**Robot car kit for after-school courses**

**Who and why**
- The customer runs robotics courses in many small centres. It owns the cars, repairs them itself and pays for the spares.
- It needs a small four-wheel robot car kit. Children build it, drive it from a phone over Wi-Fi, and can follow the circuit by eye.

**Volume and cost**
- 3,000 cars a year.
- Works cost of no more than €22 per car, without cells.

**Size and mass**
- Fits a storage tray of 150 x 210 x 100 mm, fully built.
- No more than 600 g with cells.

**Driving**
- At least 0.4 m/s on a level floor at 7.4 V.
- Turns round inside a maze lane 300 mm wide without reversing.
- At least 10 mm clear of the floor everywhere between the wheels, for mat edges and cables.
- Supply rating: 7.4 V, 5.9 W when driving straight.

**Rough use**
- Runs into walls at full speed, many times a lesson.
- A child leans on the top with 20 N, at any point of the chassis.
- Wheels get blocked by furniture. That must do no lasting damage.
- Indoors, dry, dusty floors.

**Must fit**
- Two 18650 cells in series, including protected ones up to 18.8 x 70 mm. The customer charges them outside the car.
- Drive units and wheels must interchange with the TT pattern that its other kits use: shaft 5.4 mm across with two flats 3.7 mm apart, and two 3 mm cross holes, 17.5 mm apart and 20.4 mm from the axle.

**Repair**
- A drive unit is changed in ten minutes with hand tools and no soldering.
- Worn pieces can be bought singly.

## Design

**What turning in a 300 mm lane asks for**

The lane decides the layout, so I start there. A steered front axle is the familiar answer. With a wheelbase near 116 mm and 30° of lock, the rear axle's middle runs on a radius of 115.6 / tan 30° = 200 mm. That is already a 400 mm circle, so it is out.

Four fixed wheels with the two sides driven separately can skid round. If only one axle is driven, the car pivots about the idle axle and swings its far end on a radius of about 160 mm, a 320 mm circle. That is out too. With all four driven it pivots about its middle, and the farthest tyre corner lies √(65² + 91²) = 112 mm out: a 224 mm circle. So there are four motors, one bridge for each side, and no steering parts.

Skidding costs torque. At the 600 g limit each tyre carries 1.47 N. With friction of 0.8 and a 33.5 mm radius, a tyre slips at 0.039 N m. In a steady turn on the spot about 0.74 of that acts along the wheel, so I need 0.029 N m at each.

**Motor and ratio**

I take a brushed size 130 motor with a 7.5 ohm winding, which gives 4.2 mN m per ampere. Both motors of a side share one bridge of an L293D driver. At 7.4 V the bridge keeps about 3.2 V, and the rest drives two windings in parallel (3.75 ohms) plus about 1 ohm of fuse and leads. That makes 0.44 A per motor, of which 0.12 A is lost to its own friction. With 1:48 and gears at 60 %, a wheel gets 0.32 x 4.2 x 48 x 0.6 = 39 mN m against the 29 needed.

Leaving out the last gear stage would give 1:19.5 and 16 mN m, and the car would not turn. A slower 1:120 unit would turn easily, but even at 11,500 rpm unloaded it makes only 0.34 m/s. So it is 1:48, in four stages: 26/8, 36/9, 27/18 and 32/13.

The first stage is a crown gear, because the motor must lie along the car: set crosswise behind an 18.8 mm case, it would need 46 mm a side, and the wheels leave 40. The others are spur gears of module 0.5 on two axes 11.15 mm apart. One is a 2 mm steel pin, the other the output shaft, which also carries an idler gear. That keeps the case 18.8 mm wide.

A bought gear motor would also fit the TT pattern. I make the unit because the customer wants worn pieces singly. With bracket and strap off, two screws open this case, and every gear but the motor's pressed-on pinion lifts out. At 12,000 units a year, gears and case halves suit injection moulding: acetal for gears and shaft, which run on steel, ABS and each other with grease, and ABS for the case. The case walls and the shaft have about half a degree of draft along the axle. A soft LDPE strap hooks over two lugs and holds the motor, so it comes out of a removed unit without a tool.

**A body that is also the wiring**

A moulded tub would need a large tool for 3,000 cars a year and a harness inside it, and it would hide the circuit. I make the chassis from 1.6 mm FR4 circuit board instead. The upper deck, 78 x 160 mm, carries everything and takes current from the cells to the controller and back to the motors. The cost aim settles this, and it also lets the lower deck and the face share one outline, 73.2 x 74.5 mm.

Front and rear motors lie tail to tail. Each unit reaches 53.1 mm from its axle, so a 115.6 mm wheelbase leaves 9.4 mm between the tails for leads. The decks stand 24 mm apart on two brass posts. The gearbox is 22.8 mm high and has 0.3 mm above it and 0.9 mm below. The track is 105 mm, which leaves 1.1 mm between the deck's edge and the rims.

A T-shaped ABS bracket joins each gearbox to the deck. Its leg lies on the gearbox and its flange is screwed up into the board.

**A child's hand on one corner**

With 20 N at the deck's edge, one wheel takes up to 20 x 91.5 / 105 = 17.4 N, and about 3 N of the car's weight. I size for 22 N. The wheel hangs 18.1 mm outside the shaft's shoulder. There the two-flat section, less its 1.9 mm core, has a modulus of 10 mm³: 22 x 18.1 / 10 = 40 MPa. Acetal yields near 65, but this leaves out the notch at the flats' sharp shoulder. The shaft needs a load test, and a rounded corner there if it gives.

The bracket's screws are worse placed. The flange tips about its outer edge, 2.3 mm from them, while the load acts 13.6 mm beyond it: 22 x 13.6 / 2.3 = 130 N, or 65 N for each 2.2 mm screw in 1.6 mm of board. Whether the board holds that isn't shown: it needs a pull test, and a stronger fixing if the threads strip.

**Walls**

The face leans back 18°, and its lower edge stands 6 mm ahead of the tyres, so it meets the wall first. Two polycarbonate brackets hold it, since they should bend where ABS might crack. After about 6 mm of give the tyres meet the wall too.

**Wheels**

The rim is ABS with five channel-section spokes, and two mould slides form the tyre's bed. The tyre is pressed natural rubber, 67 mm across, with beads 3 % under the rim. Four small ribs in the hub grip the shaft's flats. I estimate 25 to 60 N to pull a new wheel off, so it has no screw. The grip left after creep and repeated removal has to be measured.

**Cells, boards and leads**

The ABS holder lies across the rear. It is 73 mm long inside, and a 70 mm cell leaves 3 mm for a 1.2 mm stud and a spring that closes to 1.2 mm. Its leads go down through a 6 mm hole in the deck to a plug underneath. There the current passes a 1.5 A resettable fuse and a guard against reversed cells. Each side's motors have a fuse of their own.

The controller stands 10 mm above the deck on nylon spacers and plugs into it by two pin strips. Wi-Fi module and driver are bought and plugged in, so either can be changed by hand. The module sits just high enough for a USB plug to pass over the capacitors lying behind it. Each motor has two soldered leads in a loop of slack, ending in a keyed plug under the deck. Three wires run to the face's two LEDs.

**Building and repairing**

Gear motors are built first and get their brackets. The deck receives sockets, spacers, holder and face brackets, then the four drive units from below, their plugs, the posts and the lower deck. Controller, module, face and wheels follow.

To change a drive unit, pull the wheel, take out the two lower post screws, drop the lower deck, unplug the motor and undo two flange screws. The new unit goes on with its own bracket.

**Check against the brief**

- Tray: met, 129.8 x 188.6 x 87.2 mm.
- Mass: met on paper. The budget is 390 g plus 90 g of cells, and my piece-by-piece estimate is some 25 g higher.
- Speed: to be tested with the new driver. At 0.175 A per motor, with 3.2 V lost in the L293D, about 2.5 V is left to turn it: 2.5 / 0.0042 / 48 x 0.0335 = 0.42 m/s, with little to spare.
- Lane: the 224 mm circle fits. How far the pivot wanders on real floors is to be tested.
- Floor clearance: met, 15.8 mm at the face's lower edge.
- Supply: 0.35 A a side and 0.1 A for the module make 0.8 A, 5.9 W at 7.4 V. To be confirmed in the speed test.
- Walls and hand load: to be tested, above all the flange screws. The full 20 N at the deck's very end tips the car over that axle. The customer has yet to say whether it may; if not, the axles must move apart.
- Blocked wheels: not met, and to be tested with a new driver, with one wheel of a side blocked as well as both. Full cells drive 1.1 A through a bridge, well above its 0.6 A rating, as the 1.2 A peak is for 0.1 ms only, and the side fuse trips at 1 A. At 7.4 V it is 0.88 A, between the fuse's 0.5 A hold and its trip, so it may open late. Before release, the L293D and all three fuses must give way to ones that steadily carry the 2 x (29 / (4.2 x 48 x 0.6) + 0.12) = 0.72 A a side for turning at 600 g, or 2 x 0.72 + 0.1 = 1.54 A in all, switch off a side before even one blocked motor overheats, and hold full speed just above the 0.4 m/s asked.
- Cells and TT pattern: met, with 70 + 1.2 + 1.2 = 72.4 mm in 73, bays 18.95 mm wide for 18.8, a 5.4 mm shaft with flats 3.7 mm apart, and 3.1 mm cross holes 17.5 mm apart and 20.4 mm from the axle.
- Dust: to be tested, as the shaft's bearings have no seals.
- Repair: four screws and one plug, no soldering. The ten minutes are to be timed. Gears, case halves, rims and tyres are separate pieces that can be sold singly: met.
- Children's use: not shown. Tracks to follow by eye, firmware and phone controls aren't in the model and must still be added, and which soldering and riveting is done before packing must be settled.
- Cost: not costed against the €22. Parts, moulds and labour must be priced before release, including the new driver, fuses and protection board. The board chassis, the shared panel outline, the unsupported wheels and the lack of encoders serve it.

Some weak spots stay open. Turning on the spot takes 0.63 A a bridge at the budgeted 480 g, above the driver's 0.6 A rating and the fuse's hold, so long spinning may stop the car until it cools; the new driver and fuses must end that. The crown gear's contact ratio is only 1.0 to 1.2, and the double gear passes 0.6 mm over the motor pinion. An endurance run under load must show that they neither skip nor rub, or the crown and motor pinion need new teeth with more overlap and the double gear more room.

One hazard I do not accept: an accessory on a spare supply header stays live with the switch off and can drain unprotected cells so far that they may burn on the charger, and the cells' leads have no fuse before the plug. Before release, a protection board at the holder, unharmed by reversed cells and switching on by itself when charged ones are fitted, must cut the cells off when either runs low or they are shorted, at some cost in room and money. The model still has the L293D and the three present fuses, and it lacks the protection board.

design.py (build123d, millimetres) builds the pieces and their assembly, and ends with product, the parts list, where each made piece names the folder of its shop programs. Its other words: bodies: what moves as one, the first standing still; joins: how the copies of a body hold; joints: a tree, each at 0 in the pose drawn; holds_by: the pair that keeps a setting, or hand, or load; flexible: thin and springy; stops: copies that meet at the end of a range; couples: gears, screws, belts and cables; rolls: how it runs on the floor; cables: drawn only; order: each copy with the way it comes from, and how far; show: about six seconds of the product at work; along: threaded on before the wire is fixed; yearly: how many are made in a year; spec: the ratings, loads, sizes and flows of such a product; drives: what moves each axis. Part 1 of 2:

FILE: design.py
"""Microbot 4WD: a skid-steered robot car whose body is circuit board. +x is its left, -y its front."""
import math

from build123d import *


# ---- Chassis
WHEELBASE = 115.6
TRACK = 105
BOARD_T = 1.6
BOARD_HOLE = 3.2
DECK_W, DECK_L, DECK_CORNER = 78, 160, 4
DECK_OVER_AXLE = 11.7
POST_L, POST_AF = 24, 5.5
PANEL_W, PANEL_L = 73.2, 74.5  # the face and the lower deck share outline and holes
PANEL_HOLE_X, PANEL_HOLE_Y = 26.1, 33.6
FRONT_HOLE_Y = -75.5
SPARE_DECK_HOLES = [(14, FRONT_HOLE_Y), (34, FRONT_HOLE_Y), (PANEL_HOLE_X, -66.5), (PANEL_HOLE_X, 0)]  # on both sides
LEAD_HOLE, LEAD_HOLE_PASS = (-13.5, 18.5), 6  # the battery plug goes through it
SCREWED_SPACERS = [(17.5, 0), (10.5, -27)]  # under the Wi-Fi module, which hides their screws
RESTING_SPACERS = [(-17.5, 0), (-10.5, -32)]  # the controller lies on these, by its switch and its driver
DRAFT = 1
FINE_DRAFT = 0.55

# ---- Screws: diameter, length
CASE_SCREW = (1.7, 13)
CROSS_SCREW = (2.9, 25)
FLANGE_SCREW = (2.2, 6.5)
SUNK_SCREW = (2.2, 8)
POST_SCREW = (3, 6)  # set with thread lock in the posts; the spacers take the same screw
SUNK_BOLT, BOLT_PITCH, BOLT_HEAD, BOLT_HEAD_H, BOLT_CLEAR = (2.5, 8), 0.45, 4.7, 1.5, 2.9  # ISO 7046, through the deck
NUT_AF, NUT_H = 5, 2  # under the deck
CASE_PILOT, CROSS_PILOT, SUNK_PILOT = 1.3, 2.3, 1.7  # the flange screws take the same pilot as the sunk ones
SUNK_HEAD = 2 * SUNK_SCREW[0]
BOLT_SINK = SUNK_BOLT[0] + 2 * BOLT_HEAD_H

# ---- Tyre
TYRE_R, TYRE_W, TYRE_WALL, BEAD_W = 33.5, 24.4, 2.2, 2.8
TREAD_DEPTH, SHOULDER_R = 0.8, 1.6
BLOCK_EDGE = 0.25
TREAD_COUNT = 25
BLOCK_L, BLOCK_SLANT = 5.4, 2.8
CHEVRON_ROW, SHOULDER_ROW = (0.7, 6.1), (7.3, 10.9)  # from the tyre's middle
TYRE_STRETCH = 0.75  # the beads are 3 % under the rim

# ---- Rim
LIP_R, LIP_T, RIM_W = 26, 1.1, 24.8
BED_R, LIP_STEP_R, BARREL_R, LEDGE_R = 25, 24.3, 23.2, 21.6
LEDGE_Z, LEDGE_T = 4.2, 1.4
SPOKES = 5
SPOKE_ROOT, SPOKE_TIP, WINDOW_FILLET = 10.5, 6.2, 3.4
SPOKE_FACE_Z, SPOKE_FALL, SPOKE_SKIN, SPOKE_WALL = 12, 2.2, 1.5, 1.15
DIMPLE_R, DIMPLE_D = 15.3, 1.4
DISH_R, DISH_FLOOR_R, DISH_FLOOR_Z = 9.4, 6.3, 6.2
DISH_KNEE, DISH_BLEND = (8.5, 8.8), 10  # the dish's wall is a bowl
CAP_R, CAP_Z = 4.2, 9.4
HUB_R, HUB_CORE, RIB_T, RIB_FOOT_Z = 4, 3.3, 1.3, -7
HUB_PRESS, HUB_RELIEF, GRIP_RIB_W, GRIP_RIB_PITCH = 0.08, 0.1, 0.5, 2.6  # four ribs spring the hub oval on the shaft's flats: 25 to 60 N on and off
SPOKE_TURNS = (7, 8, 8, 9)

# ---- Gearbox, "TT" pattern: z along the axle, x toward the motor
CASE_W, CASE_H, CASE_WALL, CASE_CORNER = 18.8, 22.8, 1.4, 4.5
CASE_FRONT, CASE_BACK, COLLAR_END, COLLAR_WALL = -11.2, 25.8, 37, 1.1
GEARBOX_X = 24.1
CROSS_X, CROSS_PITCH, CROSS_D = 20.4, 17.5, 3.1
CASE_SCREW_X, CASE_SCREW_Y, CASE_SCREW_SEAT = 22.9, 5.2, 7.6
PEGS = [(-8.3, 8.3), (7.2, 9.3)]  # on both sides
PEG_D, PEG_H, PEG_PLAY = 1.5, 2, 0.15
TAB_L, TAB_W, TAB_T, TAB_HOLE = 4.8, 5, 1.3, 2.6
LUG_X, LUG_L, LUG_W, LUG_H = 31.2, 3, 5, 1.3
STRAP_T, STRAP_W, STRAP_END_W, STRAP_START, STRAP_BEND = 1, 9.4, 14, 28.4, 2.4
STRAP_PAD_W, STRAP_PAD_END, STRAP_SPLAY = 12, 38.5, 2.2
SHAFT_D, SHAFT_FLATS, SHAFT_L, FLAT_L, SHAFT_CORE = 5.4, 3.7, 36.6, 8, 1.9  # the standard TT two-flat shaft
PIN_D, PIN_L, PIN_FOOT, PIN_PLAY = 2, 18, -8.2, 0.05  # shut in between two blind bosses
RUNNING_PLAY, NOSE_PLAY = 0.15, 0.04  # on the diameter
GEAR_GAP, END_PLAY = 0.05, 0.2  # between the gears of a stack, and over its top
THRUST_PAD_AT, THRUST_PAD_D = 6.2, 2  # from the pin, behind the crown's mesh

# ---- Gears, 26/8 x 36/9 x 27/18 x 32/13 = 48, packed with silicone grease: (teeth, profile shift), and heights along the axle
MODULE, PRESSURE_ANGLE, TOOTH_THINNING = 0.5, 20, 0.06
MOTOR_PINION, CROWN_TEETH = (8, 0.25), 26
CROWN_PINION, IDLER_WHEEL = (9, 0.4), (36, -0.4)
IDLER_PINION, DOUBLE_WHEEL = (18, 0), (27, 0)
DOUBLE_PINION, OUTPUT_WHEEL = (13, 0.25), (32, -0.25)
MESH_CLOSING = 0.1  # under load the plays of pin, bores and shaft part the gears by 0.2
PIN_X = MODULE * (CROWN_PINION[0] + IDLER_WHEEL[0]) / 2 - MESH_CLOSING
# The crown lies on its boss and its thrust pad, where the tooth force holds it. Its contact ratio is 1.2, and 1.0 to 1.2 with the motor's plays (0.14) taken up.
CROWN_BACK, CROWN_ROOT, CROWN_TIP, CROWN_TOP = -4.1, -2.85, -1.65, 3.2
CROWN_RADII = (6.3, 6.7, 7.1)
IDLER_BACK, IDLER_STEP, IDLER_TOP = -0.9, 1.1, 5.35
DOUBLE_BACK, DOUBLE_STEP, DOUBLE_TOP = CROWN_TOP + GEAR_GAP, 4.7, 7.6  # its wheel passes 0.6 over the motor pinion, 0.3 with all plays against it
OUTPUT_BACK, OUTPUT_TOP = IDLER_TOP + GEAR_GAP, 7.6
PINION_X, PINION_L, PINION_PRESS = 16.5, 4, 0.04

# ---- Size 130 motor: z along its shaft, from the front face
CAN_D, CAN_FLATS, CAN_L, CAN_WALL, END_CAP_L = 20, 15, 20.5, 0.6, 4.5
NOSE_D, NOSE_L, TAIL_D, TAIL_L = 6, 1.6, 10, 2
MOTOR_L = CAN_L + END_CAP_L
MOTOR_SHAFT_D, MOTOR_SHAFT_OUT = 2, 9.3
ARMATURE_D, ARMATURE_L, ARMATURE_Z = 12.6, 9, -13.5
TAG_Z, TAG_Y, TAG_OUT = -23, 5.7, 2

# ---- Brackets
LEG_W, LEG_T = 14, 3.8
FLANGE_L, FLANGE_W, FLANGE_T = 40, 5.4, 3.2
FLANGE_HOLE_PITCH, FLANGE_HOLE_OUT = 28, 3.1
ANGLE_W, ANGLE_T, ANGLE_TAIL, ANGLE_NOSE, ANGLE_FILLET = 8, 3, 4.5, 4.2, 1.5
ANGLE_BOSS = 2 * SUNK_SCREW[0]  # width and depth of the rib that the face screw bites in

# ---- Face: its own x across, y up from the middle, z out to the front
FACE_LEAN = 18
FACE_FOOT_Y, FACE_FOOT_Z = -97.3, 16.3
FACE_SCREW_V = -8.8
FACE_SCREW_PROUD = (SUNK_HEAD - BOARD_HOLE) / 2
EYE_X, EYE_V, EYE_HOLE, EYE_PAD_DROP = 13.1, 20, 5.2, 6.5
FACE_HEADER_V = 9.5

# ---- Holder for two protected 18650 cells (to 18.8 x 70): x along the cells, z from its underside
HOLDER_L, HOLDER_W, HOLDER_H, HOLDER_Y, HOLDER_FEET = 76, 41.4, 18.4, 58.7, 2.2
HOLDER_FLOOR, HOLDER_END, HOLDER_SIDE, DIVIDER_T, DIVIDER_H = 1.6, 1.5, 1.2, 1.1, 10.5
HOLDER_SHOULDER, HOLDER_BLEND, HORN_BLEND = 3.5, 1, 4
HOLDER_FILLET, DIVIDER_FILLET = HOLDER_FLOOR / 2, 0.6  # half a wall in the inside corners, so that a knock finds no notch
HOLDER_BILGE = HOLDER_FILLET + HOLDER_SIDE  # the round under each side, which keeps the wall even
BAY_Y, CELL_Z = 10, 11
SIDE_H, SIDE_NOTCH_H, CLIP_H, CLIP_IN, CLIP_SPAN = 13.7, 12, 16.4, 1.3, (10.5, 29)
EYELET_D, EYELET_HEAD = 3, 4.6
SPRING_WIRE, SPRING_L, SPRING_RADII, SPRING_TURNS = 0.6, 13, (5.3, 2.7), 4  # its coils nest, and close to two wires
STUD_D, STUD_H = 8, 1.2
HOLDER_LEAD_HOLE, HOLDER_LEAD_SLOT = (-34.5, -5), (3.2, 7)

# ---- Boards and their parts; places are from the board's middle
PITCH, PIN_SQUARE, PIN_HOLE, LEAD_D, LEAD_HOLE_D, LEAD_TRIM = 2.54, 0.64, 1.0, 0.5, 0.8, 1
PIN_GRIP = PIN_SQUARE - 0.02  # the opening that a pin is pressed into
CONTROLLER_W, CONTROLLER_L, CONTROLLER_Y, CONTROLLER_GAP = 70, 82, -22.5, 10
CONTROLLER_HOLES = [(s * 28.5, y) for s in (1, -1) for y in (-36.8, -29.8, 37.8)] + [(0, y) for y in (-29.6, -11.9, 4.1, 20.9, 37.8)]
MODULE_FIXINGS, MODULE_FIXING_D = [(29.4, 28.2), (8, 28.2)], 2.2
HEADER_H, HEADER_PIN_L, HEADER_TAIL, SOCKET_H = 2.5, 8.5, 2.7, 8.5
BATTERY_LINK_Y, MOTOR_LINK_Y = 26.2, -17.8  # the two headers on which the controller plugs into the deck
LAMP_HEADER = (10.5, -27.5)
DECK_SPARE_SOCKET, DECK_INLET = (0, 21.3), (-8.8, 31.1)
LEAD_SOCKET_AT = (6, 14)  # under the deck, one for each motor
PH_PITCH, PH_PIN, PH_SOCKET, PH_WALL, PH_FLOOR, PH_MATED = 2, 0.5, (5.9, 4.5, 6), 0.5, 1.2, 8  # JST PH, two ways
FUSE_AT, GUARD_AT, SIDE_FUSE_AT = (-4.6, 26.3), (3, 26.3), (4, -23)  # under the deck: main fuse, polarity guard, and a fuse for each side
PLUG_L, PLUG_CONTACT, PLUG_LIFT = 14, 1.7, 0.8  # a plug stays that far off a board's solder side
MODULE_X, MODULE_Y, MODULE_PINS = 15.85, 4.4, 15
MODULE_ROWS = (-4.5 * PITCH, 4.5 * PITCH, 6.5 * PITCH)  # NodeMCU, narrow and wide pattern
MODULE_W, MODULE_L, MODULE_SOCKET_H = 25.6, 48.3, 5.2
MODULE_PIN_L, MODULE_SOCKET_FLOOR = 6, 1  # its pins bottom in the low sockets, so that a micro-USB plug (10.6 x 8.5) passes over the lying capacitors
MODULE_Z = MODULE_SOCKET_FLOOR + MODULE_PIN_L + HEADER_H + BOARD_T  # its top, above the controller
RADIO_W, RADIO_L, RADIO_T = 16, 24, 0.8
DRIVER_AT, DRIVER_ROWS, DRIVER_SOCKET_H = (-20.5, -1.6), 3 * PITCH, 4.2
SWITCH_AT, SWITCH_SIZE, SWITCH_TRAVEL, SWITCH_PITCH = (-23.6, 28.7), (12, 5.2, 7.8), 3, 4
KNOB_SIZE = (3.8, 3, 9.5)
CAP_D, CAP_L, CAP_PITCH, CAP_SETBACK = 8, 11.5, 3.5, 2
LYING_CAPS = [((19.4, 32.9), 0), ((15.6, 32.9), 180)]  # where the leads go down, and which way the can points
CONTROLLER_PLACES = {  # the small parts, which the board shop fits (J5 stays empty): x, y, and the turn of pin 1 to pin 2
    "R1": (-12.4, -37.4, 0), "R2": (7, -35.5, 180), "R3": (14.6, -35.5, 180), "R4": (19.1, -17.9, 180), "R5": (-10.2, 23.9, 0), "R6": (11.1, -17.9, 180),
    "R7": (-21, -16, 180), "R8": (-27.6, -13.4, 0), **{f"R{9 + k}": (-8.2, 1.3 + 3.5 * k, 180) for k in range(4)},
    "R13": (-8.6, -5.4, 180), "R14": (-16.7, 14.4, 270), "R15": (-19.6, 14.4, 270), "R16": (-10.2, 26.8, 180),
    "D1": (19.6, 38.2, 180), "D2": (8.7, 38.2, 180), "D3": (-9.8, 38.2, 180),
    "D4": (-21.6, -37.4, 0), "D5": (0, -37.4, 0), "D6": (21.6, -37.4, 0), "D7": (-7.6, 19.2, 180),
    "C3": (-26.5, 19, 90), "C4": (-8.4, -17.1, 90), "C5": (-8.4, -24.2, 90), "SW1": (-12.4, -31.6, 0),
    "J1": (-19.8, 34.4, 90), "J3": (-30.6, 12.3, 90), "J5": (-12.2, -21.4, 0), "J7": (-9.8, 34.4, 90),
}
FACE_RESISTOR_AT = (8, 9.5)  # on the back, on both sides
WIRE_D, RIBBON_D = 1.3, 1.2

# ---- Heights and places that follow
AXLE_Z = TYRE_R
DECK_Z = AXLE_Z + DECK_OVER_AXLE
DECK_TOP = DECK_Z + BOARD_T
LOWER_DECK_Z = DECK_Z - POST_L - BOARD_T
CONTROLLER_Z = DECK_TOP + CONTROLLER_GAP
HOLDER_Z = DECK_TOP + HOLDER_FEET
CASE_FLOOR = CASE_W / 2 - CASE_WALL
COLLAR_Z = CAN_FLATS / 2 + 0.1 + COLLAR_WALL
HUB_END = GEARBOX_X + SHAFT_L / 2 - FLAT_L - TRACK / 2
HOLDER_INSIDE = HOLDER_L / 2 - HOLDER_END
CORNERS = {"front left": (1, -1), "front right": (-1, -1), "rear left": (1, 1), "rear right": (-1, 1)}
FLANGE_HOLES = [(s * (GEARBOX_X + CASE_W / 2 + FLANGE_HOLE_OUT), e * (WHEELBASE / 2 - CROSS_X) + k * FLANGE_HOLE_PITCH / 2) for s, e in CORNERS.values() for k in (1, -1)]
LEAD_SOCKETS = {name: (s * LEAD_SOCKET_AT[0], e * LEAD_SOCKET_AT[1]) for name, (s, e) in CORNERS.items()}
SPACERS = SCREWED_SPACERS + RESTING_SPACERS
SPACER_HOLES = [(x, y - CONTROLLER_Y) for x, y in SCREWED_SPACERS]  # in the controller
PANEL_HOLES = [(0, 0), (PANEL_HOLE_X, 0), (-PANEL_HOLE_X, 0), (0, PANEL_HOLE_Y), (0, -PANEL_HOLE_Y)]
FACE_HOLES = PANEL_HOLES + [(s * PANEL_HOLE_X, FACE_SCREW_V) for s in (1, -1)]
DECK_HOLES = [(s * x, y) for x, y in SPARE_DECK_HOLES for s in (1, -1)] + [(0, PANEL_HOLE_Y), (0, -PANEL_HOLE_Y)] + SPACERS
HOLDER_BOLTS = [(0, HOLDER_Y + s * BAY_Y) for s in (1, -1)]
BRACKET_BOLTS = [(s * PANEL_HOLE_X, FRONT_HOLE_Y) for s in (1, -1)]
FACE_UP = Vector(0, math.sin(math.radians(FACE_LEAN)), math.cos(math.radians(FACE_LEAN)))
FACE_OUT = Vector(1, 0, 0).cross(FACE_UP)
FACE = Plane(Vector(0, FACE_FOOT_Y, FACE_FOOT_Z) + FACE_UP * PANEL_L / 2 - FACE_OUT * BOARD_T, x_dir=(1, 0, 0), z_dir=FACE_OUT)
ANGLE_SEAT = FACE.from_local_coords((0, FACE_SCREW_V, 0)) - Vector(0, FRONT_HOLE_Y, DECK_TOP)  # the face screw, seen from the bracket's deck screw
ON_BASE = (Align.CENTER, Align.CENTER, Align.MIN)
UNDER_TOP = (Align.CENTER, Align.CENTER, Align.MAX)


def tan(degrees):
    return math.tan(math.radians(degrees))


def polar(radius, radians):
    return (radius * math.cos(radians), radius * math.sin(radians))


def row(count, at=(0, 0), along="x", pitch=PITCH):
    """Evenly spaced pins about a middle."""
    steps = [(k - (count - 1) / 2) * pitch for k in range(count)]
    return [(at[0] + d, at[1]) if along == "x" else (at[0], at[1] + d) for d in steps]


def both_sides(points):
    return [(x, s * y) for x, y in points for s in (1, -1)]


def profile(points, plane=Plane.XZ):
    """A closed outline of straight lines; on the default plane the points are (radius, height). A third number rounds that corner."""
    corners = [tuple(point) if isinstance(point, tuple) else (point.X, point.Y) for point in points]
    with BuildSketch(plane, mode=Mode.PRIVATE) as outline:
        with BuildLine():
            Polyline(*[corner[:2] for corner in corners], close=True)
        make_face()
        for x, y, radius in (corner for corner in corners if len(corner) == 3):
            fillet(outline.vertices().sort_by_distance((x, y, 0))[0], radius)
    return outline.sketch


def mirrored(points):
    """A half outline, and its image across x = 0."""
    return points + [(-x, *rest) for x, *rest in reversed(points)]


# ================================================================ Wheel
def tyre_section():
    """The outside of the tyre from bead to bead; its crown is part of a sphere."""
    radius, half, bead = TYRE_R - TREAD_DEPTH, TYRE_W / 2, RIM_W / 2 - LIP_T
    shoulder = math.sqrt(radius ** 2 - half ** 2)
    with BuildSketch(Plane.XZ, mode=Mode.PRIVATE) as section:
        with BuildLine():
            ThreePointArc((shoulder, -half), (radius, 0), (shoulder, half))
            side = [(shoulder, half), (LIP_R + 1.6, half), (LIP_R + 0.1, bead), (BED_R - TYRE_STRETCH, bead)]
            Polyline(*side, *[(r, -z) for r, z in reversed(side)])
        make_face()
        fillet(section.vertices().group_by(Axis.X)[-1], SHOULDER_R)
    return section.sketch


def tread_blocks():
    """One pitch of the tread: two slanted blocks that form a chevron, and a square block on each shoulder."""
    with BuildSketch(mode=Mode.PRIVATE) as chevron:
        for s in (1, -1):
            inner, outer = (s * z for z in CHEVRON_ROW)
            long, short = (BLOCK_L + BLOCK_SLANT) / 2, (BLOCK_L - BLOCK_SLANT) / 2
            Polygon(*[(-long, inner), (short, inner), (long, outer), (-short, outer)][::s], align=None)
        fillet(chevron.vertices(), 0.6)
    with BuildPart(mode=Mode.PRIVATE) as blocks:
        with BuildSketch(Plane.YZ.offset(-TYRE_R - 1)):
            add(chevron.sketch)
            with Locations(*both_sides([(BLOCK_SLANT / 2 - 0.1, sum(SHOULDER_ROW) / 2)])):
                RectangleRounded(BLOCK_L - 0.4, SHOULDER_ROW[1] - SHOULDER_ROW[0], 0.9)
        extrude(amount=TYRE_R - LIP_R)
        Sphere(TYRE_R, mode=Mode.INTERSECT)
        chamfer(blocks.faces().filter_by(GeomType.SPHERE).edges(), BLOCK_EDGE)
        Sphere(TYRE_R - TREAD_DEPTH - 0.6, mode=Mode.SUBTRACT)
    return blocks.part


def tyre_hollow():
    """The air room between the beads"""
    inside, half = TYRE_R - TREAD_DEPTH - TYRE_WALL, RIM_W / 2 - LIP_T - BEAD_W
    shoulder = math.sqrt(inside ** 2 - half ** 2)
    with BuildSketch(Plane.XZ, mode=Mode.PRIVATE) as section:
        with BuildLine():
            ThreePointArc((shoulder, -half), (inside, 0), (shoulder, half))
            Polyline((shoulder, half), (BARREL_R, half), (BARREL_R, -half), (shoulder, -half))
        make_face()
        fillet(section.vertices().group_by(Axis.X)[-1], 2.5)
    return section.sketch


def make_tyre():
    blocks = tread_blocks()
    with BuildPart() as tyre:
        revolve(tyre_section(), Axis.Z)
        revolve(tyre_hollow(), Axis.Z, mode=Mode.SUBTRACT)
        with PolarLocations(0, TREAD_COUNT):
            add(blocks)
    return tyre.part


def star(inset, height):
    """The five tapering spokes in plan."""
    half_gap = math.pi / SPOKES
    root = SPOKE_ROOT - inset / math.sin(half_gap + 0.2)
    tip = SPOKE_TIP / 2 - inset
    points = []
    for k in range(SPOKES):
        for x, y in ((BARREL_R + 0.6, -tip), (BARREL_R + 0.6, tip), polar(root, half_gap)):
            points.append(Vector(x, y).rotate(Axis.Z, k * 360 / SPOKES))
    with BuildSketch(Plane.XY.offset(height), mode=Mode.PRIVATE) as spokes:
        Polygon(*points, align=None)
        fillet([v for v in spokes.vertices() if math.hypot(v.X, v.Y) < SPOKE_ROOT + 1], WINDOW_FILLET + inset)
    return spokes.sketch


def two_flats(under, height):
    with BuildSketch(Plane.XY.offset(height), mode=Mode.PRIVATE) as section:
        Circle((SHAFT_D - under) / 2)
        Rectangle(SHAFT_FLATS - under, SHAFT_D, mode=Mode.INTERSECT)
    return section.sketch.rotate(Axis.Z, 90)


def flatted_end(under, start, length):
    """The two-flat end of a TT shaft, or the socket for it, which tapers by its draft."""
    with BuildPart(mode=Mode.PRIVATE) as end:
        loft([two_flats(under, start), two_flats(under + 2 * abs(length) * tan(FINE_DRAFT), start + length)], ruled=True)
    return end.part


def hub_socket():
    """The room for the shaft: relieved all round, but for two ribs on each flat."""
    with BuildPart(mode=Mode.PRIVATE) as socket_room:
        add(flatted_end(-HUB_RELIEF, HUB_END, FLAT_L + 0.4))
        with BuildSketch(Plane.XY.offset(HUB_END)):
            with Locations(*row(2, pitch=GRIP_RIB_PITCH)):
                Rectangle(GRIP_RIB_W, 2 * HUB_R)
        extrude(amount=FLAT_L + 0.4, mode=Mode.SUBTRACT)
        add(flatted_end(HUB_PRESS, HUB_END, FLAT_L + 0.4))
        loft([two_flats(-0.6, HUB_END), two_flats(HUB_PRESS + 0.2, HUB_END + 0.45)], ruled=True)
    return socket_room.part


def spoke_star():
    """Channel-section spokes round the dished centre."""
    edge, rim_z, under = BARREL_R + 1, SPOKE_FACE_Z - SPOKE_FALL, DISH_FLOOR_Z - SPOKE_SKIN
    with BuildPart(mode=Mode.PRIVATE) as hollow:
        extrude(star(SPOKE_WALL, LEDGE_Z), amount=RIM_W / 2, taper=DRAFT)
        revolve(profile([(0, LEDGE_Z), (LEDGE_R - 0.2, LEDGE_Z), (LEDGE_R - 0.4, rim_z - SPOKE_SKIN + 0.3), (DISH_R + 1.2, SPOKE_FACE_Z - SPOKE_SKIN - 0.2),
                         (DISH_KNEE[0] + 1.1, DISH_KNEE[1] - SPOKE_SKIN, DISH_BLEND), (DISH_FLOOR_R + 1, under), (0, under)]), Axis.Z, mode=Mode.INTERSECT)
    with BuildPart(mode=Mode.PRIVATE) as spokes:
        extrude(star(0, LEDGE_Z), amount=RIM_W / 2, taper=DRAFT)
        revolve(profile([(0, LEDGE_Z), (edge, LEDGE_Z), (edge, rim_z), (DISH_R + 0.6, SPOKE_FACE_Z), (DISH_R, SPOKE_FACE_Z, 0.3), (*DISH_KNEE, DISH_BLEND),
                         (DISH_FLOOR_R, DISH_FLOOR_Z), (CAP_R + 0.1, DISH_FLOOR_Z), (CAP_R, CAP_Z, 0.4), (0, CAP_Z)]), Axis.Z, mode=Mode.INTERSECT)
        add(hollow.part, mode=Mode.SUBTRACT)
    return spokes.part


def spoke_rib():
    """The gusset behind each spoke, from the hub to the barrel."""
    skin = SPOKE_FACE_Z - SPOKE_SKIN / 2
    foot = RIB_T / 2 - (skin - RIB_FOOT_Z) * tan(FINE_DRAFT)
    with BuildPart(mode=Mode.PRIVATE) as rib:
        extrude(profile([(-RIB_T / 2, skin), (RIB_T / 2, skin), (foot, RIB_FOOT_Z), (-foot, RIB_FOOT_Z)], Plane.YZ), amount=BED_R, dir=(1, 0, 0))
        revolve(profile([(HUB_R - 0.6, RIB_FOOT_Z), (BARREL_R + 0.6, LEDGE_Z - 2), (BARREL_R + 0.6, skin - SPOKE_FALL), (DISH_R + 0.6, skin),
                         (DISH_KNEE[0] + 0.5, DISH_KNEE[1] - 0.7), (DISH_FLOOR_R + 0.4, DISH_FLOOR_Z - 0.7), (HUB_R - 0.6, DISH_FLOOR_Z - 0.7)]), Axis.Z, mode=Mode.INTERSECT)
    return rib.part


def make_rim():
    half, bed = RIM_W / 2, RIM_W / 2 - LIP_T
    spokes, rib, socket_room = spoke_star(), spoke_rib(), hub_socket()
    with BuildPart() as rim:
        # barrel: a lip on each side holds the tyre's beads
        revolve(profile([(LIP_R, half, 0.45), (LIP_R, bed + 0.05), (BED_R, bed), (BED_R, -bed), (LIP_R, -bed - 0.05), (LIP_R, -half, 0.45),
                         (BARREL_R + 0.3, -half, 0.8), (BARREL_R, LEDGE_Z), (LEDGE_R, LEDGE_Z), (LEDGE_R + 0.05, LEDGE_Z + LEDGE_T, 0.5),
                         (BARREL_R - 0.2, LEDGE_Z + LEDGE_T, 0.5), (BARREL_R, half - 0.9, 0.8), (LIP_STEP_R - 0.2, half - 0.7), (LIP_STEP_R, half, 0.3)]), Axis.Z)
        add(spokes)
        with Locations((0, 0, DISH_FLOOR_Z - 0.5)):
            Cone(HUB_R - 0.05, HUB_R + 0.2, DISH_FLOOR_Z - 0.5 - HUB_END, align=UNDER_TOP)
        with PolarLocations(0, SPOKES):
            add(rib)
        # dimples in the spokes, and dummy wheel nuts round the cap
        dimple_z = SPOKE_FACE_Z - SPOKE_FALL * (DIMPLE_R - DISH_R - 0.6) / (BARREL_R + 0.4 - DISH_R)
        with Locations((0, 0, dimple_z - 0.45)), PolarLocations(DIMPLE_R, SPOKES):
            Cone(DIMPLE_D / 2 - 0.2, DIMPLE_D / 2 + 0.2, 1, align=ON_BASE, mode=Mode.SUBTRACT)
        with Locations((0, 0, DISH_FLOOR_Z - 0.1)), PolarLocations((CAP_R + DISH_FLOOR_R) / 2 + 0.15, SPOKES):
            Cone(0.6, 0.5, 0.9, align=ON_BASE)
        # socket for the TT shaft, with a lead-in, and the cored hub beyond it
        add(socket_room, mode=Mode.SUBTRACT)
        with Locations((0, 0, HUB_END + FLAT_L)):
            Cone(HUB_CORE / 2, HUB_CORE / 2 - 0.2, CAP_Z - SPOKE_SKIN - HUB_END - FLAT_L, align=ON_BASE, mode=Mode.SUBTRACT)
    return rim.part


# ================================================================ Gears
def involute(radians):
    return math.tan(radians) - radians


def half_tooth(gear, radius):
    """Half the angle that an involute tooth takes up at that radius. The motor pinion keeps its full teeth: the crown takes their backlash."""
    (teeth, shift), alpha = gear, math.radians(PRESSURE_ANGLE)
    base = MODULE * teeth / 2 * math.cos(alpha)
    thickness = MODULE * (math.pi / 2 + 2 * shift * math.tan(alpha)) - (0 if gear == MOTOR_PINION else TOOTH_THINNING)
    return thickness / (MODULE * teeth) + involute(alpha) - involute(math.acos(min(base / radius, 1)))


def gear_outline(gear, height):
    """A spur gear with a tooth on +x. The crown's pinion has its tips shortened to keep a land."""
    teeth, shift = gear
    pitch = MODULE * teeth / 2
    root, tip = pitch + MODULE * (shift - 1.25), pitch + MODULE * (shift + (0.8 if gear == CROWN_PINION else 1))
    start = max(root, pitch * math.cos(math.radians(PRESSURE_ANGLE)))
    flank = (start, (start + tip) / 2, tip)
    step, foot = 2 * math.pi / teeth, half_tooth(gear, start)
    with BuildLine(mode=Mode.PRIVATE) as tooth:
        for s in (1, -1):
            ThreePointArc(*[polar(r, s * half_tooth(gear, r)) for r in flank])
            if start > root:
                Line(polar(root, s * foot), polar(start, s * foot))
        ThreePointArc(*[polar(tip, s * half_tooth(gear, tip)) for s in (-1, 0, 1)])
        ThreePointArc(polar(root, foot), polar(root, step / 2), polar(root, step - foot))
    with BuildSketch(Plane.XY.offset(height), mode=Mode.PRIVATE) as outline:
        make_face([edge.rotate(Axis.Z, k * 360 / teeth) for k in range(teeth) for edge in tooth.edges()])
    return outline.sketch


def crown_tooth_section(radius):
    """Across a crown tooth: the rack that the motor pinion rolls on at that radius."""
    rolling = radius * MOTOR_PINION[0] / CROWN_TEETH
    slope = math.tan(math.acos(MODULE * MOTOR_PINION[0] / 2 * math.cos(math.radians(PRESSURE_ANGLE)) / rolling))
    at_pitch = math.pi * radius / CROWN_TEETH - rolling * half_tooth(MOTOR_PINION, rolling) - TOOTH_THINNING
    foot, tip = (max(at_pitch - (z + rolling) * slope, 0.09) for z in (CROWN_ROOT - 0.05, CROWN_TIP))
    return profile([(-foot, CROWN_ROOT - 0.05), (foot, CROWN_ROOT - 0.05), (tip, CROWN_TIP), (-tip, CROWN_TIP)], Plane.YZ.offset(radius))


def make_motor_pinion():
    with BuildPart() as pinion:
        extrude(gear_outline(MOTOR_PINION, 0), amount=PINION_L)
        Hole((MOTOR_SHAFT_D - PINION_PRESS) / 2)
    return pinion.part


def make_crown_gear():
    with BuildPart(mode=Mode.PRIVATE) as tooth:
        loft([crown_tooth_section(r) for r in CROWN_RADII], ruled=True)
    with BuildPart() as crown:
        with Locations((0, 0, CROWN_BACK)):
            Cylinder(CROWN_RADII[-1] + 0.05, CROWN_ROOT - CROWN_BACK, align=ON_BASE)
        with PolarLocations(0, CROWN_TEETH, start_angle=180 / CROWN_TEETH):
            add(tooth.part)
        extrude(gear_outline(CROWN_PINION, CROWN_ROOT), amount=CROWN_TOP - CROWN_ROOT)
        Hole((PIN_D + 0.1) / 2)
    return crown.part


def cluster(wheel, pinion, back, step, top, bore):
    """A wheel and a pinion in one."""
    with BuildPart() as gear:
        extrude(gear_outline(wheel, back), amount=step - back)
        extrude(gear_outline(pinion, step), amount=top - step)
        Hole(bore / 2)
    return gear.part


def shaft_radius(z):
    """The output shaft tapers by its draft from the gear to both ends."""
    return SHAFT_D / 2 + (SHAFT_L / 2 - FLAT_L - (z if z > OUTPUT_BACK else -z)) * tan(FINE_DRAFT)


def make_idler_gear():
    return cluster(IDLER_WHEEL, IDLER_PINION, IDLER_BACK, IDLER_STEP, IDLER_TOP, round(2 * shaft_radius(IDLER_TOP) + 0.1, 1))


def make_double_gear():
    return cluster(DOUBLE_WHEEL, DOUBLE_PINION, DOUBLE_BACK, DOUBLE_STEP, DOUBLE_TOP, PIN_D + 0.1)


def make_output_shaft():
    half, shoulder = SHAFT_L / 2, SHAFT_L / 2 - FLAT_L
    with BuildPart() as shaft:
        revolve(profile([(0, -shoulder), (SHAFT_D / 2, -shoulder), (shaft_radius(OUTPUT_BACK), OUTPUT_BACK), (shaft_radius(OUTPUT_TOP), OUTPUT_TOP), (SHAFT_D / 2, shoulder), (0, shoulder)]), Axis.Z)
        for s in (1, -1):
            add(flatted_end(0, s * shoulder, s * FLAT_L))
        ends = shaft.faces().filter_by(Plane.XY).sort_by(Axis.Z)
        chamfer(ends[0].edges() + ends[-1].edges(), 0.3)
        extrude(gear_outline(OUTPUT_WHEEL, OUTPUT_BACK), amount=OUTPUT_TOP - OUTPUT_BACK)
        with Locations((0, 0, OUTPUT_TOP)):  # thrust collar
            Cylinder(SHAFT_D / 2 + 1.1, CASE_FLOOR - END_PLAY - OUTPUT_TOP, align=ON_BASE)
        for end in (Plane.XY.offset(-half), Plane.YX.offset(-half)):  # cored from both ends
            with Locations(end):
                Cone(SHAFT_CORE / 2, SHAFT_CORE / 2 - 0.16, half - 1, align=ON_BASE, mode=Mode.SUBTRACT)
    return shaft.part


# ================================================================ Gearbox case
def case_plan(inset):
    with BuildSketch(mode=Mode.PRIVATE) as plan:
        with Locations(((CASE_FRONT + CASE_BACK) / 2, 0)):
            Rectangle(CASE_BACK - CASE_FRONT - 2 * inset, CASE_H - 2 * inset)
        fillet(plan.vertices().group_by(Axis.X)[0], CASE_CORNER - inset)
    return plan.sketch


def can_section(grow, plane):
    """The motor's flat-sided outline, grown all round."""
    with BuildSketch(plane, mode=Mode.PRIVATE) as section:
        Circle(CAN_D / 2 + grow)
        Rectangle(CAN_D + 4, CAN_FLATS + 2 * grow, mode=Mode.INTERSECT)
    return section.sketch


def case_shell():
    """What both halves share, from the joint face upward: gear room, motor collar, strap lug, end tab and cross holes."""
    with BuildPart(mode=Mode.PRIVATE) as collar:
        extrude(can_section(0.1 + COLLAR_WALL, Plane.YZ.offset(CASE_BACK - 0.5)), amount=COLLAR_END - CASE_BACK + 1)
        with BuildSketch():
            Rectangle(2 * COLLAR_END, 2 * CASE_H)
        extrude(amount=CASE_W / 2, taper=3, mode=Mode.INTERSECT)
        extrude(can_section(0.1, Plane.YZ.offset(CASE_BACK - 1)), amount=COLLAR_END, mode=Mode.SUBTRACT)
    with BuildPart(mode=Mode.PRIVATE) as room:
        extrude(case_plan(CASE_WALL), amount=CASE_FLOOR, taper=FINE_DRAFT)
        fillet(room.faces().sort_by(Axis.Z)[-1].edges(), 0.4)
        # pillars for the cross screws, the case screws and the pegs
        for places, radius in (([(CROSS_X, CROSS_PITCH / 2)], CROSS_D / 2 + 1.1), ([(CASE_SCREW_X, CASE_SCREW_Y)], 2.5), ([(CASE_BACK - 2.2, CROSS_PITCH / 2)], 2.2), (PEGS, PEG_D / 2 + 1.1)):
            with Locations(*both_sides(places)):
                Cone(radius, radius + 0.08, CASE_FLOOR, align=ON_BASE, mode=Mode.SUBTRACT)
    with BuildPart() as shell:
        extrude(case_plan(0), amount=CASE_W / 2, taper=FINE_DRAFT)
        add(collar.part)
        add(room.part, mode=Mode.SUBTRACT)
        with BuildSketch():
            with Locations((CASE_FRONT - TAB_L / 2 + 0.25, 0)):
                RectangleRounded(TAB_L + 0.5, TAB_W, 0.4)
            with Locations((CASE_FRONT - TAB_L / 2, 0)):
                Circle(TAB_HOLE / 2, mode=Mode.SUBTRACT)
        extrude(amount=TAB_T)
        extrude(profile([(LUG_X, COLLAR_Z - 0.2), (LUG_X + LUG_L, COLLAR_Z - 0.2), (LUG_X + LUG_L, COLLAR_Z), (LUG_X + 0.9, COLLAR_Z + LUG_H), (LUG_X, COLLAR_Z + LUG_H)]), amount=LUG_W / 2, both=True)
        with Locations(Plane.YZ.offset(CASE_BACK - CASE_WALL / 2)):  # seat of the motor's nose
            Cylinder((NOSE_D + NOSE_PLAY) / 2, CASE_WALL + 0.4, mode=Mode.SUBTRACT)
        with Locations(*both_sides([(CROSS_X, CROSS_PITCH / 2)])):
            Cone(CROSS_D / 2 + 0.1, CROSS_D / 2, CASE_W / 2, align=ON_BASE, mode=Mode.SUBTRACT)
    return shell.part


def make_gearbox_cover():
    shell = case_shell()
    with BuildPart() as cover:
        add(shell)
        Hole(shaft_radius(CASE_FLOOR) + RUNNING_PLAY / 2)
        with Locations((PIN_X, 0, DOUBLE_TOP + END_PLAY)):  # the pin's boss, which stands out as a locating stud
            Cone(2.1, 2, CASE_W / 2 + 2 - DOUBLE_TOP - END_PLAY, align=ON_BASE)
            Cylinder((PIN_D + PIN_PLAY) / 2, PIN_FOOT + PIN_L + 0.3 - DOUBLE_TOP - END_PLAY, align=ON_BASE, mode=Mode.SUBTRACT)
        with Locations(*both_sides(PEGS)):
            Cone((PEG_D + PEG_PLAY) / 2 + 0.03, (PEG_D + PEG_PLAY) / 2, PEG_H + 0.5, align=ON_BASE, mode=Mode.SUBTRACT)
        with Locations((0, 0, CASE_W / 2)), Locations(*both_sides([(CASE_SCREW_X, CASE_SCREW_Y)])):
            CounterBoreHole(CASE_SCREW[0] / 2 + 0.15, CASE_SCREW[0] + 0.05, CASE_W / 2 - CASE_SCREW_SEAT)
    return cover.part


def make_gearbox_base():
    shell = case_shell()
    with BuildPart() as base:
        add(mirror(shell, Plane.XY, mode=Mode.PRIVATE))
        with Locations((0, 0, -CASE_FLOOR)):  # the long axle bearing, which also carries the idler
            Cone(3.88, 3.8, CASE_FLOOR + IDLER_BACK - GEAR_GAP, align=ON_BASE)
            with Locations((PIN_X, 0)):
                Cone(2.3, 2.2, CASE_FLOOR + CROWN_BACK, align=ON_BASE)
            with Locations((PIN_X + THRUST_PAD_AT, 0)):  # keeps the crown from tipping out of mesh
                Cone(THRUST_PAD_D / 2, THRUST_PAD_D / 2 - 0.1, CASE_FLOOR + CROWN_BACK - GEAR_GAP / 2, align=ON_BASE)
        with Locations((0, 0, -CASE_W / 2)):
            Cone(shaft_radius(-CASE_W / 2) + RUNNING_PLAY / 2, shaft_radius(0) + RUNNING_PLAY / 2, CASE_W / 2, align=ON_BASE, mode=Mode.SUBTRACT)
        with Locations((PIN_X, 0, PIN_FOOT)):
            Cylinder((PIN_D + PIN_PLAY) / 2, -PIN_FOOT, align=ON_BASE, mode=Mode.SUBTRACT)
        with Locations(*both_sides(PEGS)):
            Cone(PEG_D / 2, PEG_D / 2 - 0.08, PEG_H, align=ON_BASE)
        with Locations(*both_sides([(CASE_SCREW_X, CASE_SCREW_Y)])):
            Cone(CASE_PILOT / 2 - 0.04, CASE_PILOT / 2 + 0.04, CASE_FLOOR, align=UNDER_TOP, mode=Mode.SUBTRACT)
    return base.part


def strap_side(grow):
    """What the strap goes round, seen from above: it lies on the collar's end and on the motor's tail."""
    tail = CASE_BACK + MOTOR_L + grow
    mouth, end = (COLLAR_Z + grow + (COLLAR_END - x) * tan(STRAP_SPLAY) for x in (STRAP_START, tail))
    with BuildSketch(mode=Mode.PRIVATE) as side:
        Polygon((STRAP_START, -mouth), (tail, -end), (tail, end), (STRAP_START, mouth), align=None)
        fillet(side.vertices().group_by(Axis.X)[-1], STRAP_BEND + grow)
    return side.sketch


def make_motor_strap():
    """A soft U round the motor's tail, hooked over the lug of each case half."""
    tail = CASE_BACK + MOTOR_L
    with BuildPart() as strap:
        with BuildSketch(Plane.XZ):
            add(strap_side(STRAP_T))
            add(strap_side(0), mode=Mode.SUBTRACT)
        extrude(amount=STRAP_PAD_W / 2, both=True)
        edge = [(STRAP_START, STRAP_PAD_W / 2 - 0.02), (STRAP_PAD_END, STRAP_PAD_W / 2 - 0.15), (STRAP_PAD_END + 0.2, STRAP_W / 2 + 0.1), (tail + STRAP_T, STRAP_W / 2 - 0.05)]
        extrude(profile(edge + [(x, -y) for x, y in reversed(edge)], Plane.XY), amount=CASE_H, both=True, mode=Mode.INTERSECT)
        with Locations(Plane.YZ.offset(tail)):
            Cylinder(STRAP_END_W / 2, STRAP_T, align=ON_BASE)
            Hole(TAIL_D / 2 + 0.1, STRAP_T + 1)
        with Locations((LUG_X, 0, 0)):
            Box(LUG_L + 1.5, LUG_W + 0.4, CASE_H, align=(Align.MIN, Align.CENTER, Align.CENTER), mode=Mode.SUBTRACT)
    return strap.part


# ================================================================ Size 130 motor, bought as a unit
def make_motor_can():
    with BuildPart() as can:
        extrude(can_section(0, Plane.XY), amount=-CAN_L)
        fillet(can.edges().group_by(Axis.Z)[-1], 0.6)
        extrude(can_section(-CAN_WALL, Plane.XY.offset(-CAN_WALL)), amount=-CAN_L, mode=Mode.SUBTRACT)
        Cylinder(NOSE_D / 2, NOSE_L, align=ON_BASE)
        with BuildSketch(Plane.XY.offset(ARMATURE_Z - 1.5)):  # two ferrite magnets
            Circle(CAN_D / 2 - CAN_WALL / 2)
            Circle(ARMATURE_D / 2 + 0.4, mode=Mode.SUBTRACT)
            Rectangle(CAN_D, 11, mode=Mode.INTERSECT)
        extrude(amount=ARMATURE_L + 3)
        Hole(MOTOR_SHAFT_D / 2 + 0.02)
    return can.part


def make_motor_end_cap():
    with BuildPart() as cap:
        extrude(can_section(0, Plane.XY.offset(-CAN_L)), amount=-END_CAP_L)
        fillet(cap.edges().group_by(Axis.Z)[0], 1.5)
        extrude(can_section(-1.5, Plane.XY.offset(-CAN_L)), amount=1.5 - END_CAP_L, mode=Mode.SUBTRACT)
        with Locations((0, 0, -MOTOR_L)):
            Cylinder(TAIL_D / 2, TAIL_L, align=UNDER_TOP)
        Hole(MOTOR_SHAFT_D / 2 + 0.02)
        with Locations(*[(s * TAG_Y, -CAN_FLATS / 2 - TAG_OUT / 2 + 0.25, TAG_Z) for s in (1, -1)]):  # solder tags
            Box(1.4, TAG_OUT + 0.5, 0.4)
        with Locations(*[(s * 2.2, -2.5, -CAN_L - 1.5) for s in (1, -1)]):  # leaf brushes
            Box(0.3, 8, 1.6)
    return cap.part


def make_motor_rotor():
    with BuildPart() as rotor:
        with Locations((0, 0, MOTOR_SHAFT_OUT)):
            Cylinder(MOTOR_SHAFT_D / 2, MOTOR_SHAFT_OUT + MOTOR_L + TAIL_L + 0.3, align=UNDER_TOP)
        with BuildSketch(Plane.XY.offset(ARMATURE_Z)):  # three-pole armature
            Circle(ARMATURE_D / 2)
            Circle(ARMATURE_D / 2 - 1, mode=Mode.SUBTRACT)
            with PolarLocations(ARMATURE_D / 2, 3, start_angle=60):
                Rectangle(4, 1.6, mode=Mode.SUBTRACT)
            with PolarLocations(ARMATURE_D / 4 - 0.2, 3):
                Rectangle(ARMATURE_D / 2 - 0.4, 1.8)
        extrude(amount=ARMATURE_L)
        with Locations((0, 0, ARMATURE_Z + ARMATURE_L / 2)), PolarLocations(3.3, 3):  # windings
            Box(3, 5, ARMATURE_L + 3)
        with Locations((0, 0, -MOTOR_L + 1.7)):  # commutator
            Cylinder(2, 5, align=ON_BASE)
        with Locations((0, 0, -CAN_WALL - 0.2)):  # thrust sleeve
            Cylinder(1.6, 2, align=UNDER_TOP)
    return rotor.part


# ================================================================ Brackets
def make_motor_bracket():
    """A T: the leg lies on the gearbox and stands on the lower deck, the flange lies under the upper one. x along the car, y up from the axle, z outward."""
    with BuildPart() as bracket:
        with BuildSketch():
            with Locations((0, DECK_OVER_AXLE - (POST_L + 1) / 2)):
                RectangleRounded(LEG_W, POST_L - 1, 1)
        extrude(amount=LEG_T, taper=FINE_DRAFT)
        with BuildSketch():
            with Locations((0, DECK_OVER_AXLE - FLANGE_T / 2)):
                RectangleRounded(FLANGE_L, FLANGE_T, 0.4)
        extrude(amount=FLANGE_W, taper=FINE_DRAFT)
        with Locations((0, CROSS_PITCH / 2)):
            Cone(2.7, 2.6, FLANGE_W, align=ON_BASE)
        with Locations(*both_sides([(0, CROSS_PITCH / 2)])):
            Hole(CROSS_PILOT / 2)
        with Locations(Plane.XZ.offset(-DECK_OVER_AXLE)), Locations(*row(2, (0, FLANGE_HOLE_OUT), pitch=FLANGE_HOLE_PITCH)):
            Cylinder(FLANGE_SCREW[0] / 2 + 0.15, 2 * FLANGE_T + 1, mode=Mode.SUBTRACT)
    return bracket.part

def make_face_bracket():
    """An obtuse angle: one leg on the deck, the other hanging behind the face. The origin is its deck screw."""
    seat, up, back = Vector(ANGLE_SEAT.Y, ANGLE_SEAT.Z), Vector(FACE_UP.Y, FACE_UP.Z), -Vector(FACE_OUT.Y, FACE_OUT.Z)
    toe = seat - up * ANGLE_NOSE
    heel, spur = toe + back * ANGLE_T, toe + back * ANGLE_BOSS
    with BuildPart(mode=Mode.PRIVATE) as rib:
        extrude(profile([toe, spur, spur - up * (spur.Y / up.Y), toe - up * (toe.Y / up.Y)], Plane.YZ), amount=ANGLE_W / 2, both=True)
        with BuildSketch():
            Rectangle(ANGLE_BOSS + 0.1, 6 * ANGLE_W)
        extrude(amount=-2 * ANGLE_W, taper=FINE_DRAFT, mode=Mode.INTERSECT)
    with BuildPart() as bracket:
        with BuildSketch(Plane.YZ) as side:
            Polygon((ANGLE_TAIL, 0), (ANGLE_TAIL, ANGLE_T), seat + up * ((ANGLE_T - seat.Y) / up.Y), toe, heel, heel - up * (heel.Y / up.Y), align=None)
            fillet(side.vertices().sort_by_distance((heel.X + 2, 0, 0))[0], ANGLE_FILLET)
        extrude(amount=ANGLE_W / 2, both=True)
        with BuildSketch(Plane.XY.offset(toe.Y - 2)):
            Rectangle(ANGLE_W, 6 * ANGLE_W)
        extrude(amount=4 * ANGLE_W, taper=FINE_DRAFT, mode=Mode.INTERSECT)
        add(rib.part)
        with Locations((0, 0, ANGLE_T)):
            CounterSinkHole(BOLT_CLEAR / 2, BOLT_SINK / 2, ANGLE_T + 0.1, 90)
        with Locations(Plane(ANGLE_SEAT, z_dir=FACE_OUT)):
            Hole(SUNK_PILOT / 2, ANGLE_BOSS + 0.5)
    return bracket.part


# ================================================================ Cell holder
def clip_window(side, end):
    """The opening in the floor under a clip, through which the mould forms the clip's underside"""
    wall, start, length = HOLDER_W / 2 - HOLDER_SIDE, CLIP_SPAN[0] - 2.4, CLIP_SPAN[1] - CLIP_SPAN[0] + 3.7
    with BuildPart(mode=Mode.PRIVATE) as window:
        extrude(profile([(side * y, z) for y, z in ((wall + 0.15, 0), (wall + 0.01, SIDE_H), (wall - CLIP_IN, CLIP_H - 0.9), (wall - CLIP_IN - 1.1, 0))], Plane.YZ), amount=HOLDER_L, both=True)
        extrude(profile([(end * x, z) for x, z in ((start, 0), (start + length, 0), (start + length - 0.9, CLIP_H), (start + 0.9, CLIP_H))]), amount=HOLDER_W, both=True, mode=Mode.INTERSECT)
    return window.part


def make_holder():
    wall, (near, far) = HOLDER_W / 2 - HOLDER_SIDE, CLIP_SPAN
    windows = [clip_window(s, e) for s in (1, -1) for e in (1, -1)]
    with BuildPart() as holder:
        with BuildSketch():
            Rectangle(HOLDER_L + 0.4, HOLDER_W + 0.4)
        extrude(amount=HOLDER_H, taper=FINE_DRAFT)
        # the end walls have round shoulders and a blended edge, and the sides close in over the cells
        fillet(holder.edges().filter_by(Axis.X).group_by(Axis.Z)[-1], HOLDER_SHOULDER)
        fillet(holder.edges().filter_by(Axis.X).group_by(Axis.Z)[0], HOLDER_BILGE)
        fillet([edge for edge in holder.edges() if abs(edge.center().X) > HOLDER_INSIDE], HOLDER_BLEND)
        with BuildPart(mode=Mode.SUBTRACT) as bays:
            with BuildSketch(Plane.XY.offset(HOLDER_FLOOR)):
                Rectangle(2 * HOLDER_INSIDE - 0.12, 2 * wall - 0.26)
            extrude(amount=HOLDER_H, taper=-FINE_DRAFT)
            fillet(bays.edges().filter_by_position(Axis.Z, 0, HOLDER_H), HOLDER_FILLET)
        edge = [(near - 2, SIDE_H), (far + 0.5, SIDE_H), (far + 1.3, SIDE_NOTCH_H, 1.5), (HOLDER_INSIDE - 0.2, SIDE_NOTCH_H, 2.5), (HOLDER_INSIDE + 0.15, HOLDER_H + 1)]
        extrude(profile(mirrored(edge)), amount=HOLDER_W, both=True, mode=Mode.SUBTRACT)
        for s in (1, -1):
            for e in (1, -1):
                with BuildPart() as clip:
                    section = [(wall - 0.05, SIDE_H - 0.5), (HOLDER_W / 2 - 0.05, SIDE_H - 0.5), (HOLDER_W / 2 - 0.08, SIDE_H + 0.3), (wall - 0.3, CLIP_H, 0.8), (wall - CLIP_IN + 0.05, CLIP_H), (wall - CLIP_IN, CLIP_H - 0.9), (wall - 0.05, SIDE_H)]
                    extrude(profile([(s * y, *rest) for y, *rest in section], Plane.YZ), amount=HOLDER_L, both=True)
                    extrude(profile([(e * x, z) for x, z in ((near - 1.5, SIDE_H - 0.5), (far + 0.5, SIDE_H - 0.5), (far - 0.4, CLIP_H), (near + 0.6, CLIP_H))]), amount=HOLDER_W, both=True, mode=Mode.INTERSECT)
        for window in windows:
            add(window, mode=Mode.SUBTRACT)
        # divider, which stops short of the end walls to let the wires by
        with BuildPart() as divider:
            with BuildSketch(Plane.XY.offset(HOLDER_FLOOR)):
                Rectangle(2 * HOLDER_INSIDE - 3.4, DIVIDER_T + 0.1)
            extrude(amount=CLIP_H - HOLDER_FLOOR, taper=FINE_DRAFT)
            dip = [(HOLDER_INSIDE - 7, DIVIDER_H, HORN_BLEND), (HOLDER_INSIDE - 3.5, CLIP_H + 0.1)]
            extrude(profile(mirrored(dip)), amount=DIVIDER_T, both=True, mode=Mode.SUBTRACT)
        floor = holder.faces().filter_by(Plane.XY).filter_by_position(Axis.Z, HOLDER_FLOOR - 0.1, HOLDER_FLOOR + 0.1)[0]
        fillet(floor.inner_wires()[0].edges(), DIVIDER_FILLET)
        # feet, which clear the tips of the bracket screws and the leads
        with GridLocations(HOLDER_L - 22, 2 * BAY_Y, 2, 2):
            Cone(1.3, 1.4, HOLDER_FEET, align=UNDER_TOP)
        with Locations(*row(2, along="y", pitch=2 * BAY_Y)):
            Cone(2.9, 3, HOLDER_FEET, align=UNDER_TOP)
            with Locations((0, 0, HOLDER_FLOOR)):
                CounterSinkHole(BOLT_CLEAR / 2, BOLT_SINK / 2, HOLDER_FLOOR + HOLDER_FEET, 90)
        with BuildSketch(), Locations(HOLDER_LEAD_HOLE):
            RectangleRounded(*HOLDER_LEAD_SLOT, 1.2)
        extrude(amount=HOLDER_FLOOR + HOLDER_FILLET, taper=-DRAFT, mode=Mode.SUBTRACT)
        with Locations(Plane.YZ), Locations(*row(2, (0, CELL_Z), pitch=2 * BAY_Y)):
            Cylinder(EYELET_D / 2 + 0.05, HOLDER_L + 2, mode=Mode.SUBTRACT)
    return holder.part


def make_contact_spring():
    """A conical cell spring; its flat eye lies under the eyelet's head. z from the end wall into the bay."""
    wire, eye, (wide, narrow) = SPRING_WIRE / 2, EYELET_D / 2 + SPRING_WIRE / 2 + 0.05, SPRING_RADII
    points = []
    for k in range((SPRING_TURNS + 2) * 12 + 1):
        turns = k / 12
        rise = max(turns - 1.75, 0) / (SPRING_TURNS + 0.25)
        radius = eye + (wide - eye) * (turns / 1.75) ** 1.6 if turns < 1.75 else wide + (narrow - wide) * rise
        points.append((*polar(radius, 2 * math.pi * turns), wire + (SPRING_L - SPRING_WIRE) * rise))
    with BuildPart() as spring:
        with BuildLine() as coil:
            Spline(*points)
        with BuildSketch(Plane(coil.line @ 0, z_dir=coil.line % 0)):
            Circle(wire)
        sweep(is_frenet=True)
    return spring.part


def make_contact_stud():
    with BuildPart() as stud:
        revolve(profile([(EYELET_D / 2 + 0.05, 0), (STUD_D / 2, 0), (STUD_D / 2, 0.4), (STUD_D / 2 - 0.7, STUD_H), (EYELET_HEAD / 2 + 0.4, STUD_H), (EYELET_HEAD / 2 + 0.1, SPRING_WIRE), (EYELET_D / 2 + 0.05, SPRING_WIRE)]), Axis.Z)
    return stud.part


def make_eyelet():
    """As set: the head on the contact, and the end split into four leaves on the outside of the wall."""
    bore, shank, head, outside = EYELET_D / 2 - 0.35, EYELET_D / 2, EYELET_HEAD / 2, -HOLDER_END - 0.08
    with BuildPart() as eyelet:
        revolve(profile([(bore, SPRING_WIRE + 0.4), (head, SPRING_WIRE + 0.4), (head, SPRING_WIRE), (shank, SPRING_WIRE), (shank, outside), (head, outside), (head - 0.2, outside - 0.5), (bore, outside - 0.5)]), Axis.Z)
        with BuildSketch(Plane.XY.offset(outside)), PolarLocations(head + 0.2, 4, start_angle=45):
            Rectangle(1.3, 1.3, rotation=45)
        extrude(amount=-0.5, mode=Mode.SUBTRACT)
    return eyelet.part


# ================================================================ Boards
def board(width, length, corner, holes):
    """A bare board; holes: {diameter: places}."""
    with BuildPart() as bare:
        with BuildSketch():
            RectangleRounded(width, length, corner) if corner else Rectangle(width, length)
            for diameter, places in holes.items():
                with Locations(*places):
                    Circle(diameter / 2, mode=Mode.SUBTRACT)
        extrude(amount=BOARD_T)
    return bare.part


DECK_PINS = {
    "inlet": row(2, DECK_INLET, "y"),
    "battery": row(2, (0, CONTROLLER_Y + BATTERY_LINK_Y)),
    "spare": row(2, DECK_SPARE_SOCKET),
    "motors": row(4, (0, CONTROLLER_Y + MOTOR_LINK_Y)),
}
LEAD_PINS = {name: row(2, at, pitch=PH_PITCH) for name, at in LEAD_SOCKETS.items()}  # red, black
CONTROLLER_PINS = {
    "battery": row(2, (0, BATTERY_LINK_Y)),
    "motors": row(4, (0, MOTOR_LINK_Y)),
    "lamps": row(4, LAMP_HEADER),
    "switch": row(3, SWITCH_AT, pitch=SWITCH_PITCH),
    **{f"module {k}": row(MODULE_PINS, (MODULE_X + x, MODULE_Y), "y") for k, x in enumerate(MODULE_ROWS)},
}
DRIVER_PINS = row(8, (DRIVER_AT[0] + DRIVER_ROWS / 2, DRIVER_AT[1]), "y") + row(8, (DRIVER_AT[0] - DRIVER_ROWS / 2, DRIVER_AT[1]), "y")[::-1]
CAP_PINS = [row(2, at, "y", CAP_PITCH) for at, _ in LYING_CAPS]
EYE_PINS = [row(2, (s * EYE_X, EYE_V - EYE_PAD_DROP)) for s in (1, -1)]
FACE_PINS = row(3, (0, FACE_HEADER_V))


def make_lower_deck():
    return board(PANEL_W, PANEL_L, 0, {BOARD_HOLE: PANEL_HOLES})


def make_upper_deck():
    return board(DECK_W, DECK_L, DECK_CORNER, {BOARD_HOLE: DECK_HOLES, BOLT_CLEAR: HOLDER_BOLTS + BRACKET_BOLTS, SUNK_PILOT: FLANGE_HOLES, LEAD_HOLE_PASS: [LEAD_HOLE],
                                               PIN_HOLE: sum(DECK_PINS.values(), []), LEAD_HOLE_D: sum(LEAD_PINS.values(), [])})


def make_controller():
    return board(CONTROLLER_W, CONTROLLER_L, 0, {BOARD_HOLE: CONTROLLER_HOLES + SPACER_HOLES, MODULE_FIXING_D: MODULE_FIXINGS, PIN_HOLE: sum(CONTROLLER_PINS.values(), []), LEAD_HOLE_D: DRIVER_PINS + sum(CAP_PINS, [])})


def make_face_board():
    return board(PANEL_W, PANEL_L, 0, {BOARD_HOLE: FACE_HOLES, EYE_HOLE: [(s * EYE_X, EYE_V) for s in (1, -1)], PIN_HOLE: FACE_PINS, LEAD_HOLE_D: sum(EYE_PINS, [])})


# ================================================================ Bought electrical parts; z = 0 is the board's top
def header(ways):
    """The body of a 2.54 mm pin strip."""
    with BuildPart() as strip:
        with BuildSketch():
            with Locations(*row(ways)):
                RectangleRounded(PITCH - 0.04, PITCH - 0.04, 0.5)
            Rectangle(PITCH * (ways - 1), PITCH - 1)
            with Locations(*row(ways)):
                Rectangle(PIN_GRIP, PIN_GRIP, mode=Mode.SUBTRACT)
        extrude(amount=HEADER_H)
    return strip.part


def make_header_pin():
    """z = 0 is the board's top, and the long end points up."""
    with BuildPart() as pin:
        with Locations((0, 0, -HEADER_TAIL)):
            Box(PIN_SQUARE, PIN_SQUARE, HEADER_TAIL + HEADER_PIN_L, align=ON_BASE)
        chamfer(pin.faces().sort_by(Axis.Z)[-1].edges(), 0.15)
    return pin.part
